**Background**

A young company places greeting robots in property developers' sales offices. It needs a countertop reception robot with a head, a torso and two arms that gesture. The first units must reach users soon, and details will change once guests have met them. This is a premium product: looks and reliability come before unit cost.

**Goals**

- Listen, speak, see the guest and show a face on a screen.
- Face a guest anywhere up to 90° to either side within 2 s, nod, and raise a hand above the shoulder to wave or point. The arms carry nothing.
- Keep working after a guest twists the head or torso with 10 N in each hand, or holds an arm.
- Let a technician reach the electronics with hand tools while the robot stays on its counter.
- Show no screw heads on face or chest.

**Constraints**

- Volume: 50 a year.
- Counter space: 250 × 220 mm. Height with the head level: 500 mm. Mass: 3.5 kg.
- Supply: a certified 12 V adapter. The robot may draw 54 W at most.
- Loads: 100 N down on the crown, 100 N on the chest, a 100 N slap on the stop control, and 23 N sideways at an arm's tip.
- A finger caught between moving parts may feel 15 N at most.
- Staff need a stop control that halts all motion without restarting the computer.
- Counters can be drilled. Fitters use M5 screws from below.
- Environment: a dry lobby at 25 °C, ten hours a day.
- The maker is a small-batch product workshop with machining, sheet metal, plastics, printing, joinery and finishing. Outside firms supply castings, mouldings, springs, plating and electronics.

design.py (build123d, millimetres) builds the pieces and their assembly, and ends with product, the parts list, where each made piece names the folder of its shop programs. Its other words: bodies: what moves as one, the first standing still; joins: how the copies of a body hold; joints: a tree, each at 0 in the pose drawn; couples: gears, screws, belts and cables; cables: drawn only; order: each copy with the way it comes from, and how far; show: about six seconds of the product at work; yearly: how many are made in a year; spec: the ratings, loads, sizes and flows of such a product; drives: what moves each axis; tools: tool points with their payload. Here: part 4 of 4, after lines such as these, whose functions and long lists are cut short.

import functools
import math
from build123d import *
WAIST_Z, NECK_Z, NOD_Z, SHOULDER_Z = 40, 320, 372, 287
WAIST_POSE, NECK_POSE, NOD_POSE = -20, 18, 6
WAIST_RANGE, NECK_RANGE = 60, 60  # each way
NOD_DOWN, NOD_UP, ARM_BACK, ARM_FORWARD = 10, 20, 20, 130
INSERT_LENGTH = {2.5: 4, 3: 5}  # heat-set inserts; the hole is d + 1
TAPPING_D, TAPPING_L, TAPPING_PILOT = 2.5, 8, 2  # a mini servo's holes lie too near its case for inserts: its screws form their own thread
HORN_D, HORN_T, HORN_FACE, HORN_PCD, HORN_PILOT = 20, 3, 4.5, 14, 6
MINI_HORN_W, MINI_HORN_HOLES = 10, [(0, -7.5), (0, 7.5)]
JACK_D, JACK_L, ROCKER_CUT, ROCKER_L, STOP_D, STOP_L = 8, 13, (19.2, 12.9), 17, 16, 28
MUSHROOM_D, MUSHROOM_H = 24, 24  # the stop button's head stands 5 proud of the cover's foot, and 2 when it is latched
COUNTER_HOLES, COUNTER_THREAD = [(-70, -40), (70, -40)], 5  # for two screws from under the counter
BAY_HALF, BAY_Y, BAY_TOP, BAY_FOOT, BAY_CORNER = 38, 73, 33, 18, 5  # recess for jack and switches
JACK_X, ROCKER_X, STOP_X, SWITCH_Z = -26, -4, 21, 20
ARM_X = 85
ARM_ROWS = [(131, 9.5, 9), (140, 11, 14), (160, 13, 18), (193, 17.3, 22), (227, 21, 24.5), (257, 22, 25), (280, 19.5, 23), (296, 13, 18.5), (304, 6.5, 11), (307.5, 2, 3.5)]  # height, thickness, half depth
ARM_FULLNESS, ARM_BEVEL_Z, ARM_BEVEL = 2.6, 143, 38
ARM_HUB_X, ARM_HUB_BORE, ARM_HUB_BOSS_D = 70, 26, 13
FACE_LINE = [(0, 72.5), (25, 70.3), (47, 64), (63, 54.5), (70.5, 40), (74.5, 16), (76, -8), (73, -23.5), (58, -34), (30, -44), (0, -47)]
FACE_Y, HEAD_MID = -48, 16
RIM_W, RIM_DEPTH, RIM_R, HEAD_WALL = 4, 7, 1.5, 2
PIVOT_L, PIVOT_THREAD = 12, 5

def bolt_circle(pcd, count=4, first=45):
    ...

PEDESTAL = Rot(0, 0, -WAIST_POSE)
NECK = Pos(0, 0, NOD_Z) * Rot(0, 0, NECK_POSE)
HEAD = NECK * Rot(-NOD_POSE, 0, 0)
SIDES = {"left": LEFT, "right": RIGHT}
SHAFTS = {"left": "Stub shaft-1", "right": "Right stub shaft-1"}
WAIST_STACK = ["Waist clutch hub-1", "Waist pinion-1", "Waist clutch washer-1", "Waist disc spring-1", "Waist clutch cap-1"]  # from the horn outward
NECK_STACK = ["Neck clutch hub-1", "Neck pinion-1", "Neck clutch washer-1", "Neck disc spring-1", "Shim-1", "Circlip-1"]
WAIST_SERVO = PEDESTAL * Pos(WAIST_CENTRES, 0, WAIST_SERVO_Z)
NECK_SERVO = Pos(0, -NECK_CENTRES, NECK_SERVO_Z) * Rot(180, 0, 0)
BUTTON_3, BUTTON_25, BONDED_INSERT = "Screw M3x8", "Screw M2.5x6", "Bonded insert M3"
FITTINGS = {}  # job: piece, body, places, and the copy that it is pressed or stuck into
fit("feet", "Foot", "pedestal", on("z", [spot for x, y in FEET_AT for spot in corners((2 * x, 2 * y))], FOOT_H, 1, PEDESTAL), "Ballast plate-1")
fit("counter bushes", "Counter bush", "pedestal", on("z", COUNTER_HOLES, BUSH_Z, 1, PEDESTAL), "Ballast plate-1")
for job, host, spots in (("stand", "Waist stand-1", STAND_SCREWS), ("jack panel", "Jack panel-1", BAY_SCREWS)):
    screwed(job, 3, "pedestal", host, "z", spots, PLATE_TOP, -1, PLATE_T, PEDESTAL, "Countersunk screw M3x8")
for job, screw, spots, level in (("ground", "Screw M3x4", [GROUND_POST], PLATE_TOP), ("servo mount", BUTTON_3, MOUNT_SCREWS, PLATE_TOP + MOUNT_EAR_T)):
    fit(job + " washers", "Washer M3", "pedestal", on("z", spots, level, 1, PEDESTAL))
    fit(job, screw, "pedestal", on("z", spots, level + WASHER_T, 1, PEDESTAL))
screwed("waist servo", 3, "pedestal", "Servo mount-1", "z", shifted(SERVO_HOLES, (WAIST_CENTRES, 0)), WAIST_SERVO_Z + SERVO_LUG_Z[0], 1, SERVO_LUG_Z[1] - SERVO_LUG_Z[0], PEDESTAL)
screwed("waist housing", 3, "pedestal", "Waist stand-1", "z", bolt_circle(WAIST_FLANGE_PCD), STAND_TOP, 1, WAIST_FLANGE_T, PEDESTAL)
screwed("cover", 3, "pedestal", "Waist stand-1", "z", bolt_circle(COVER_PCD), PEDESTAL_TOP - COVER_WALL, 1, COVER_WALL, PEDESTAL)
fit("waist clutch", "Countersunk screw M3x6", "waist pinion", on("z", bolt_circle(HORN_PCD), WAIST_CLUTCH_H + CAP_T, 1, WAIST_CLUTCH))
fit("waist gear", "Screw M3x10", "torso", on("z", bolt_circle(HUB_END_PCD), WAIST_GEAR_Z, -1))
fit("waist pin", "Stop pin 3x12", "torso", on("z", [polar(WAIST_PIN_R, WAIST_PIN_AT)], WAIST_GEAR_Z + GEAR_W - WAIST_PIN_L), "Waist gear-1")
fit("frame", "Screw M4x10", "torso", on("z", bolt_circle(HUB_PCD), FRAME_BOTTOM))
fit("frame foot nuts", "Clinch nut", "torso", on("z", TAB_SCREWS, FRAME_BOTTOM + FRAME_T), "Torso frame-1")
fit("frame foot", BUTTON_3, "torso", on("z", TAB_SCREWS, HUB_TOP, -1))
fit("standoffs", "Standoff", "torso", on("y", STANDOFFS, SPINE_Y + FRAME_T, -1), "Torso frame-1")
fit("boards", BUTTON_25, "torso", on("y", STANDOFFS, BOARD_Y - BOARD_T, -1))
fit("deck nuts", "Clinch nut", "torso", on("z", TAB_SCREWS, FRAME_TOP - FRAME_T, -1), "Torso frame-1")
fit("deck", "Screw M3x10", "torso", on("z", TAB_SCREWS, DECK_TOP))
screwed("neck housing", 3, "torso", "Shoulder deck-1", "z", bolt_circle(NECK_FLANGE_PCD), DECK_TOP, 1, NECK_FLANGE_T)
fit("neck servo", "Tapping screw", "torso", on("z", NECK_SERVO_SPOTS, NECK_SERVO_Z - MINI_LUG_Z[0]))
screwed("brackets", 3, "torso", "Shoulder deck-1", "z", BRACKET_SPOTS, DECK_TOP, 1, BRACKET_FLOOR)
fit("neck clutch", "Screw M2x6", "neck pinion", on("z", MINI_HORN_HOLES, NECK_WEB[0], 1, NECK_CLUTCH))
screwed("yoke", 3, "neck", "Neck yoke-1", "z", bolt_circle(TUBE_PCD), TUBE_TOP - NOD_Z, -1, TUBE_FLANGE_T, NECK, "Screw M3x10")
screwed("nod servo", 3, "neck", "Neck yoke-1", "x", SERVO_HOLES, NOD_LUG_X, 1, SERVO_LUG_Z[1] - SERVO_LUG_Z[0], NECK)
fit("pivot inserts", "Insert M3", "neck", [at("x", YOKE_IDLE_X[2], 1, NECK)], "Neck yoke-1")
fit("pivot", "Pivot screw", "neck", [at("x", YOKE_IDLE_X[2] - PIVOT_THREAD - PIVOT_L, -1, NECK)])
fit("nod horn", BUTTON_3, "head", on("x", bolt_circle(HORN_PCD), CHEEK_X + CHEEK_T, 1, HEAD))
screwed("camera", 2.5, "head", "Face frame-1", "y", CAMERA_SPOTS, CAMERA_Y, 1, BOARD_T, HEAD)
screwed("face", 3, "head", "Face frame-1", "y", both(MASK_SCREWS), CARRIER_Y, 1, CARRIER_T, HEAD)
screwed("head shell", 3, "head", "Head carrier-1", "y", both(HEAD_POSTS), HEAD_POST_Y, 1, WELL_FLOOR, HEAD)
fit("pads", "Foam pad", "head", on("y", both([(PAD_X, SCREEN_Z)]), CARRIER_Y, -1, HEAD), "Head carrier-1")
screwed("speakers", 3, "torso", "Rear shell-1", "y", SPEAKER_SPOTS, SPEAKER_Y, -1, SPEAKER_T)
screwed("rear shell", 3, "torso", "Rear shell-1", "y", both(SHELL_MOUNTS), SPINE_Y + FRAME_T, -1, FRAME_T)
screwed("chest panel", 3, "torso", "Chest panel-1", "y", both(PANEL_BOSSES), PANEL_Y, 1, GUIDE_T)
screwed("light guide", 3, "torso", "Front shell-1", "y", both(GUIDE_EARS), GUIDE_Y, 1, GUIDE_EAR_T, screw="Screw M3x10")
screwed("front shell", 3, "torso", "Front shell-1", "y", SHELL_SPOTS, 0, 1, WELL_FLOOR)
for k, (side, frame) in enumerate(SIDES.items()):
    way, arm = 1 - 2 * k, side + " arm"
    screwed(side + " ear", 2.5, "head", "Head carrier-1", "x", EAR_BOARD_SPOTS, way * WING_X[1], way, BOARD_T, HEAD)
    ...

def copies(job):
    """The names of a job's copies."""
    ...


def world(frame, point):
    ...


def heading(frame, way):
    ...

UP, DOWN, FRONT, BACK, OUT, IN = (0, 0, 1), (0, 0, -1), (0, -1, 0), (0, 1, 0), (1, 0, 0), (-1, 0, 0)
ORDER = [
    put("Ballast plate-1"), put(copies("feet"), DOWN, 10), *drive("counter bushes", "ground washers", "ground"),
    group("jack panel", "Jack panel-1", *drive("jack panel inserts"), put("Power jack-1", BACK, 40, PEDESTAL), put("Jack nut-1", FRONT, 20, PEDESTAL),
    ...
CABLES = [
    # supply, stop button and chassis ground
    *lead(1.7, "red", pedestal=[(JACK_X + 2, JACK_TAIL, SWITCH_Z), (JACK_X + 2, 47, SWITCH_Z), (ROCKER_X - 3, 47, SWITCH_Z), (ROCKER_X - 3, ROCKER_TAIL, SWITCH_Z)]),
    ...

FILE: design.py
def made(name, material, finish, **more):
    return {name: {"folder": name.lower().replace(" ", "_"), "material": material, "finish": finish, **more}}


def unit(name, what, material, finish, grams, **more):
    return {name: {"bought": what, "material": material, "finish": finish, "grams": grams, **more}}


def thread(d, pitch, start, end, male=False):
    return {"male": male, "d": d, "pitch": pitch, "from": list(start), "to": list(end)}


def tapped(d, pitch, spots, start, end):
    return [thread(d, pitch, (*spot, start), (*spot, end)) for spot in spots]

def bearing(name, what, grams):
    return unit(name + " outer ring", what, "bearing steel 100Cr6", "steel", 0.65 * grams) | unit(name + " inner ring", what, "bearing steel 100Cr6", "steel", 0.35 * grams)


def hinge(name, parent, moves, point, axis, limits=None):
    return {"name": name, "type": "hinge", "on": parent, "moves": moves, "at": list(point), "axis": list(axis)} | ({"range": limits} if limits else {})


BUS = "reports position, load and temperature, with torque limit and overload cut-out"
STANDARD_SERVO = f"serial bus servo, standard size, low profile, metal gears 300:1, 6 V 1.4 A, 1.0 N m, 180 degrees, {BUS}, disc horn and XH plug"
MINI_SERVO = f"serial bus mini servo, metal gears 250:1, 6 V 0.7 A, 0.4 N m, 180 degrees, {BUS}, two-arm horn and XH plug"
COOLER = "processor cooler 30 x 30 x 15: heat sink with thermal adhesive and guarded fan 5 V 0.4 W, 4 K/W"
WHITE, BLACK = "#f3f1ec paint", "#0e0e10 plastic"
MOVING = {
    "pedestal": ["Ballast plate-1", "Pedestal cover-1", "Waist stand-1", "Servo mount-1", "Waist housing-1", "Standard servo-1"],
    "waist pinion": [*WAIST_STACK, "Standard horn-1"],
    "torso": ["Waist hub-1", "Waist gear-1", "Waist bearing inner ring-1", "Waist bearing inner ring-2", "Frame foot-1", "Torso frame-1", "Computer-1", "Power board-1", "Servo board-1", "Audio board-1",
              "Heat sink-1", "Fan-1", "Header plug-1",
              "Shoulder deck-1", "Neck housing-1", "Neck bearing outer ring-1", "Neck bearing outer ring-2", "Mini servo-1", "Mini servo-2", "Mini servo-3", "Shoulder bracket-1", "Shoulder bracket-2",
              *[f"Shoulder bearing outer ring-{k}" for k in (1, 2, 3, 4)], "Front shell-1", "Rear shell-1", "Chest panel-1", "Light guide-1", "Light strip-1", "Speaker-1", "Speaker-2"],
    "neck pinion": [*NECK_STACK, "Mini horn-1"],
    "neck": ["Neck tube-1", "Neck gear-1", "Neck bearing inner ring-1", "Neck bearing inner ring-2", "Neck yoke-1", "Standard servo-2", "Nod bearing inner ring-1"],
    "head": ["Head carrier-1", "Standard horn-2", "Nod bearing outer ring-1", "Face frame-1", "Visor-1", "Display-1", "Video plug-1", "Camera-1", "Microphone-1", "Ear board-1", "Ear board-2", "Head shell-1", "Ear cap-1", "Ear cap-2"],
    **{side + " arm": [f"Mini horn-{k + 1}", SHAFTS[side], f"Shoulder bearing inner ring-{2 * k - 1}", f"Shoulder bearing inner ring-{2 * k}"]
       + [f"{name}-{k}" for name in ("Slip hub", "Saver spring", "Bearing sleeve", "Spacer", "Arm hub", "Arm shell", "Arm cover")]
       for k, side in enumerate(SIDES, 1)},
}

product = {
    "name": "Countertop reception robot",
    "yearly": 50,
    "pieces": {
        **made("Ballast plate", "mild steel S235", "black paint"),
        **made("Counter bush", "free-cutting steel 11SMnPb30", "zinc steel"),
        **made("Pedestal cover", "ABS", "#0b0b0d plastic"),
        **made("Jack panel", "ABS", BLACK),
        **made("Waist stand", "ABS", "dark grey plastic"),
        **made("Servo mount", "ABS", "dark grey plastic"),
        **made("Waist housing", "aluminium 6061-T6", "aluminium"),
        **made("Waist hub", "aluminium 6061-T6", "aluminium"),
        **made("Waist gear", "aluminium 6061-T6", "aluminium"),
        **made("Waist pinion", "acetal (POM)", "white plastic"),
        **made("Waist clutch hub", "aluminium 6061-T6", "aluminium"),
        **made("Waist clutch washer", "stainless steel 304", "stainless steel"),
        **made("Waist clutch cap", "aluminium 6061-T6", "aluminium"),
        **made("Frame foot", "aluminium 5052-H32", "aluminium"),
        **made("Torso frame", "aluminium 5052-H32", "aluminium"),
        **made("Power board", "FR4", "green plastic"),
        **made("Servo board", "FR4", "green plastic"),
        **made("Audio board", "FR4", "green plastic"),
        **made("Ear board", "FR4", "white plastic"),
        **made("Shoulder deck", "ABS", "dark grey plastic"),
        **made("Neck housing", "aluminium 6061-T6", "aluminium"),
        **made("Neck tube", "aluminium 6061-T6", "aluminium"),
        **made("Neck gear", "aluminium 6061-T6", "aluminium"),
        **made("Neck pinion", "acetal (POM)", "white plastic"),
        **made("Neck clutch hub", "aluminium 6061-T6", "aluminium"),
        **made("Neck clutch washer", "stainless steel 304", "stainless steel"),
        **made("Shoulder bracket", "ABS", BLACK),
        **made("Stub shaft", "stainless steel 303", "stainless steel"),
        **made("Right stub shaft", "stainless steel 303", "stainless steel"),
        **made("Slip hub", "aluminium 6061-T6", "aluminium"),
        **made("Saver spring", "spring steel", "blackened steel", flexible=True),
        **made("Arm hub", "acetal (POM)", BLACK),
        **made("Arm shell", "resin", WHITE),
        **made("Arm cover", "ABS", "#e6e4df plastic"),
        **made("Front shell", "resin", WHITE),
        **made("Rear shell", "resin", WHITE),
        **made("Chest panel", "resin", "#eceef8 plastic"),
        **made("Light guide", "resin", "#6f78c0 plastic"),
        **made("Neck yoke", "ABS", BLACK),
        **made("Head carrier", "ABS", BLACK),
        **made("Face frame", "ABS", BLACK),
        **made("Visor", "acrylic", "#2a2024 clear"),
        **made("Foam pad", "foam", "black foam"),
        **made("Head shell", "resin", WHITE),
        **made("Ear cap", "resin", "#f8f4ff plastic"),
        **unit("Standard servo", STANDARD_SERVO, "PA6-GF30", "black plastic", 40),
        **unit("Standard horn", STANDARD_SERVO, "aluminium 6061-T6", "aluminium", 4, threads=tapped(3, 0.5, bolt_circle(HORN_PCD), HORN_FACE, HORN_FACE - HORN_T)),
        **unit("Mini servo", MINI_SERVO, "PA6-GF30", "black plastic", 21),
        **unit("Mini horn", MINI_SERVO, "aluminium 6061-T6", "aluminium", 2, threads=tapped(2, 0.4, MINI_HORN_HOLES, HORN_FACE, HORN_FACE - HORN_T)),
        **bearing("Waist bearing", "ball bearing 6806-ZZ, 30 x 42 x 7", 24),
        **bearing("Neck bearing", "ball bearing 6704-ZZ, 20 x 27 x 4", 6),
        **bearing("Shoulder bearing", "flanged ball bearing F688-ZZ, 8 x 16 x 5", 4.5),
        **bearing("Nod bearing", "flanged ball bearing MF84-ZZ, 4 x 8 x 3", 0.7),
        **unit("Computer", "single-board computer 85 x 56 with wireless network and USB-C supply socket, 5 V 6 W", "FR4", "green plastic", 49),
        **unit("Heat sink", COOLER, "aluminium 6063-T6", "aluminium", 9),
        **unit("Fan", COOLER, "PBT-GF30", "black plastic", 6),
        **unit("Header plug", "crimp plug 2 x 20, pitch 2.54, with a polarising key", "PA6", "black plastic", 3),
        **unit("Display", "4 inch LCD module 800 x 480, micro HDMI socket, 5 V 1.2 W", "glass", "#9a8cb4 plastic", 78),
        **unit("Video plug", "micro HDMI plug on a thin lead, 3.2 x 400", "PVC", "black plastic", 3),
        **unit("Camera", "USB camera module with microphone input, 5 V 0.6 W", "FR4", "#b5a39a plastic", 4),
        **unit("Microphone", "electret microphone in a rubber boot, 10 x 5", "rubber", "black rubber", 1),
        **unit("Speaker", "loudspeaker 40 x 40 with gasket, 4 ohm 3 W", "steel DC01", "black plastic", 26),
        **unit("Light strip", "self-adhesive side-view LED strip 5 x 600, 120 LEDs a metre, 5 V 1.8 W", "FR4", "white plastic", 4),
        **unit("Stop button", "mushroom stop button 16 mm, push to latch, twist to release, 24 V 5 A", "PA6", "red plastic", 14, threads=[thread(STOP_D, 1, (0, 0, 0), (0, 0, -12), True)]),
        **unit("Button nut", "panel nut M16x1", "brass C360", "nickel", 3, threads=tapped(STOP_D, 1, [(0, 0)], 0, 3)),
        **unit("Jack nut", "panel nut M8x1", "brass C360", "nickel", 1, threads=tapped(JACK_D, 1, [(0, 0)], 0, 2)),
        **unit("Pivot screw", "shoulder screw 4 x 12, M3", "stainless steel 303", "stainless steel", 2, threads=[thread(3, 0.5, (0, 0, -PIVOT_L), (0, 0, -PIVOT_L - PIVOT_THREAD), True)]),
        **unit(BONDED_INSERT, "grooved brass insert for bonding, M3, 4 x 5", "brass C360", "brass", 0.25, threads=tapped(3, 0.5, [(0, 0)], 0, -INSERT_LENGTH[3])),
        **unit("Bearing sleeve", "bearing spacer 8 x 10.5 x 6", "stainless steel 304", "stainless steel", 1.7),
        **unit("Spacer", "bearing spacer 8 x 10.5 x 1", "stainless steel 304", "stainless steel", 0.3),
        **unit("Waist disc spring", "bearing preload disc spring 31.7 x 20.4 x 0.4, 1.1 high when free, 82 N at 0.6", "spring steel", "blackened steel", 1.4, flexible=True),
        **unit("Neck disc spring", "bearing preload disc spring 18.8 x 9.2 x 0.3, 0.65 high when free, 31 N at 0.4", "spring steel", "blackened steel", 0.5, flexible=True),
        **unit("Shim", "shim ring DIN 988 9 x 15 x 0.5", "steel DC01", "steel", 0.45),
        **unit("Circlip", "circlip DIN 471 9 x 1", "spring steel", "blackened steel", 0.35, flexible=True),
        **{name: {"bought": what} for name, what in {
            "Power jack": "JACK 5.5x2.1", "Rocker switch": "SWITCH rocker", "Foot": "FOOT 12x1.5", "Washer M3": "ISO7089 M3",
            "Screw M4x10": "ISO7380 M4x10", "Screw M3x4": "ISO7380 M3x4", "Screw M3x8": "ISO7380 M3x8", "Screw M3x10": "ISO7380 M3x10", "Screw M2.5x6": "ISO7380 M2.5x6", "Screw M2x6": "ISO4762 M2x6",
            "Countersunk screw M3x6": "ISO10642 M3x6", "Countersunk screw M3x8": "ISO10642 M3x8", "Cap screw M3x12": "ISO4762 M3x12", "Tapping screw": f"TAPPING {TAPPING_D}x{TAPPING_L}",
            "Set screw M3x5": "ISO4026 M3x5", "Set screw M3x16": "ISO4026 M3x16",
            "Insert M3": "INSERT M3x5", "Insert M2.5": "INSERT M2.5x4", "Standoff": "STANDOFF M2.5x10", "Clinch nut": "CLINCH M3", "Stop pin 3x12": "ISO2338 3x12", "Stop screw M3x10": "ISO4762 M3x10"}.items()},
    },
    "bodies": {body: names + [name for job, fitting in FITTINGS.items() if fitting[1] == body for name in copies(job)] for body, names in MOVING.items()},
    "joins": [
        *[[name, host, "glue" if piece in ("Foot", "Foam pad", "Counter bush", BONDED_INSERT) else "press"] for job, (piece, _, _, host) in FITTINGS.items() if host for name in copies(job)],
        *[[f"{joint} bearing outer ring-{k}", host, "press"] for k in (1, 2) for joint, host in (("Waist", "Waist housing-1"), ("Neck", "Neck housing-1"))],
        *[[f"Shoulder bearing outer ring-{k}", f"Shoulder bracket-{(k + 1) // 2}", "press"] for k in (1, 2, 3, 4)],  # a pull on an arm goes into their flanges
        ["Nod bearing outer ring-1", "Head carrier-1", "press"], ["Rocker switch-1", "Jack panel-1", "snap"], ["Microphone-1", "Face frame-1", "press"],
        ["Visor-1", "Face frame-1", "glue"], ["Video plug-1", "Display-1", "press"], ["Light strip-1", "Light guide-1", "glue"], ["Ear cap-1", "Head shell-1", "snap"], ["Ear cap-2", "Head shell-1", "snap"],
        ["Heat sink-1", "Computer-1", "glue"], ["Header plug-1", "Computer-1", "press"],
        *[[f"Saver spring-{k}", lug, "clamp"] for k, shaft in enumerate(SHAFTS.values(), 1) for lug in (f"Slip hub-{k}", shaft)],
    ],
    "joints": [
        hinge("waist", "pedestal", "torso", (0, 0, WAIST_Z), UP, [-WAIST_RANGE - WAIST_POSE, WAIST_RANGE - WAIST_POSE]),
        hinge("waist pinion", "pedestal", "waist pinion", world(WAIST_SERVO, (0, 0, 0)), UP),
        hinge("head turn", "torso", "neck", (0, 0, NECK_Z), UP, [-NECK_RANGE - NECK_POSE, NECK_RANGE - NECK_POSE]),
        hinge("neck pinion", "torso", "neck pinion", world(NECK_SERVO, (0, 0, 0)), UP),
        hinge("head nod", "neck", "head", (0, 0, NOD_Z), heading(NECK, IN), [-NOD_DOWN - NOD_POSE, NOD_UP - NOD_POSE]),
        *[hinge(side + " shoulder", "torso", side + " arm", world(frame, (ARM_HUB_X, 0, 0)), IN, [-ARM_BACK, ARM_FORWARD]) for side, frame in SIDES.items()],
    ],
    "couples": [
        {"follows": "waist pinion", "drive": "waist", "ratio": -1, "between": ["Waist pinion-1", "Waist gear-1"]},
        {"follows": "neck pinion", "drive": "head turn", "ratio": -1, "between": ["Neck pinion-1", "Neck gear-1"]},
    ],
    "drives": [  # speeds are the controller's limits; peaks are the servos' stall torques, or what a slip clutch passes
        {"joint": "waist", "by": ["Standard servo-1", "Standard horn-1"], "rated": 0.2, "peak": 0.62, "speed": 60, "brake": False},
        {"joint": "head turn", "by": ["Mini servo-1", "Mini horn-1"], "rated": 0.08, "peak": 0.2, "speed": 120, "brake": False},
        {"joint": "head nod", "by": ["Standard servo-2", "Standard horn-2"], "rated": 0.2, "peak": 1.0, "speed": 90, "brake": False},
        *[{"joint": side + " shoulder", "by": [f"Mini servo-{k}", f"Mini horn-{k}"], "rated": 0.08, "peak": 0.4, "speed": 150, "brake": False} for k, side in enumerate(SIDES, 2)],
    ],
    "tools": [{"on": f"Arm shell-{k}", "at": world(frame, (ARM_X + 8, 0, ARM_ROWS[0][0] - SHOULDER_Z)), "payload_kg": 0} for k, frame in enumerate(SIDES.values(), 1)],  # the arms only gesture
    # 12 V, 6 A from an outside adapter with its own current limit: jack, rocker switch, power board. There two transistors in series block a reversed supply and one over 14 V.
    # Each converter has a fast fuse of its own, 2.5 A and 3 A for 1.8 A and 2.6 A at the most: the adapter drives twice the rating through either, and opens it in seconds.
    # 5 V, 4 A from the power board's first converter, through a resettable fuse each: computer (with its fan), display, audio board (speakers, chest strip, ear boards).
    # 6 V, 5 A from its second converter, whose feed the stop button cuts: servo board, and through a resettable fuse each the five servos (1.4 A and 0.7 A stalled).
    # Each kind of circuit has its own keyed plug: 12 V XT30, stop loop Micro-Fit, 6 V VH, 5 V XH 2 and USB-C, servos XH 3, speakers PH 2, serial PH 3, sound PH 4, lights ZH.
    # Through its header plug the computer commands the servo board, mutes the audio board and feeds the fan; it sends sound and video, and reads camera and microphone by USB. There are no brakes.
    # The servo board reads each servo's position, load and temperature over their bus, and makes all limp after a second of silence. A servo that meets its torque limit backs off and goes limp.
    # The limits are stored in the servos: 0.3 N m at the nod, which is 8.6 N between chin and chest, and 0.15 N m at a shoulder, so that a held arm leads its servo along.
    # After power-up or a stop the servos stay limp until the computer asks again, and then start from where they read.
    # Waist and head turn are limited to 0.35 and 0.12 N m, so only a wrench slips their clutches. After power-up, a stop or a forced move, each of the two sweeps slowly
    # to the angles of both its hard stops; where it meets one early, its limit is lifted and it slips the clutch back into register.
    "cables": CABLES,
    "order": ORDER,
    "show": [
        {"light": True, "seconds": 0.2},
        {"move": {"waist": 20, "head turn": -38, "head nod": 8, "right shoulder": 125}, "seconds": 1.3},
        {"move": {"right shoulder": 90, "head nod": -14}, "seconds": 0.5},
        {"move": {"right shoulder": 125, "head nod": 8}, "seconds": 0.5},
        {"move": {"waist": 65, "head turn": 12, "right shoulder": 10, "left shoulder": 90, "head nod": 0}, "seconds": 1.3},
        {"move": {"head turn": -60, "head nod": -10}, "seconds": 1},
        {"move": {"waist": 0, "head turn": 0, "head nod": 0, "left shoulder": 0, "right shoulder": 0}, "seconds": 1.7},
    ],
    "spec": {
        "size": [None, None, 450], "grams": 3100,
        "volts": 12, "watts": 54,  # with every servo stalled
        "mates": [[name, f"M{COUNTER_THREAD}"] for name in copies("counter bushes")],
        "loads": [  # a hand on the crown, a slap on the stop button, a guest's tug and push at an arm's tip, and a hand on the chest
            {"on": "Head shell-1", "newtons": 100, "way": list(DOWN), "at": world(HEAD, (0, FACE_Y + RIM_DEPTH, FACE_LINE[0][1]))},
            {"on": "Stop button-1", "newtons": 100, "way": heading(PEDESTAL, FRONT), "at": world(PEDESTAL, (STOP_X, BAY_Y + MUSHROOM_H, SWITCH_Z))},
            *[{"on": "Arm shell-1", "newtons": 23, "way": list(way), "at": [ARM_X + 5, 0, ARM_BEVEL_Z]} for way in (OUT, IN)],
            {"on": "Chest panel-1", "newtons": 100, "way": list(BACK), "at": [0, -62, 270]},
        ],
    },
}
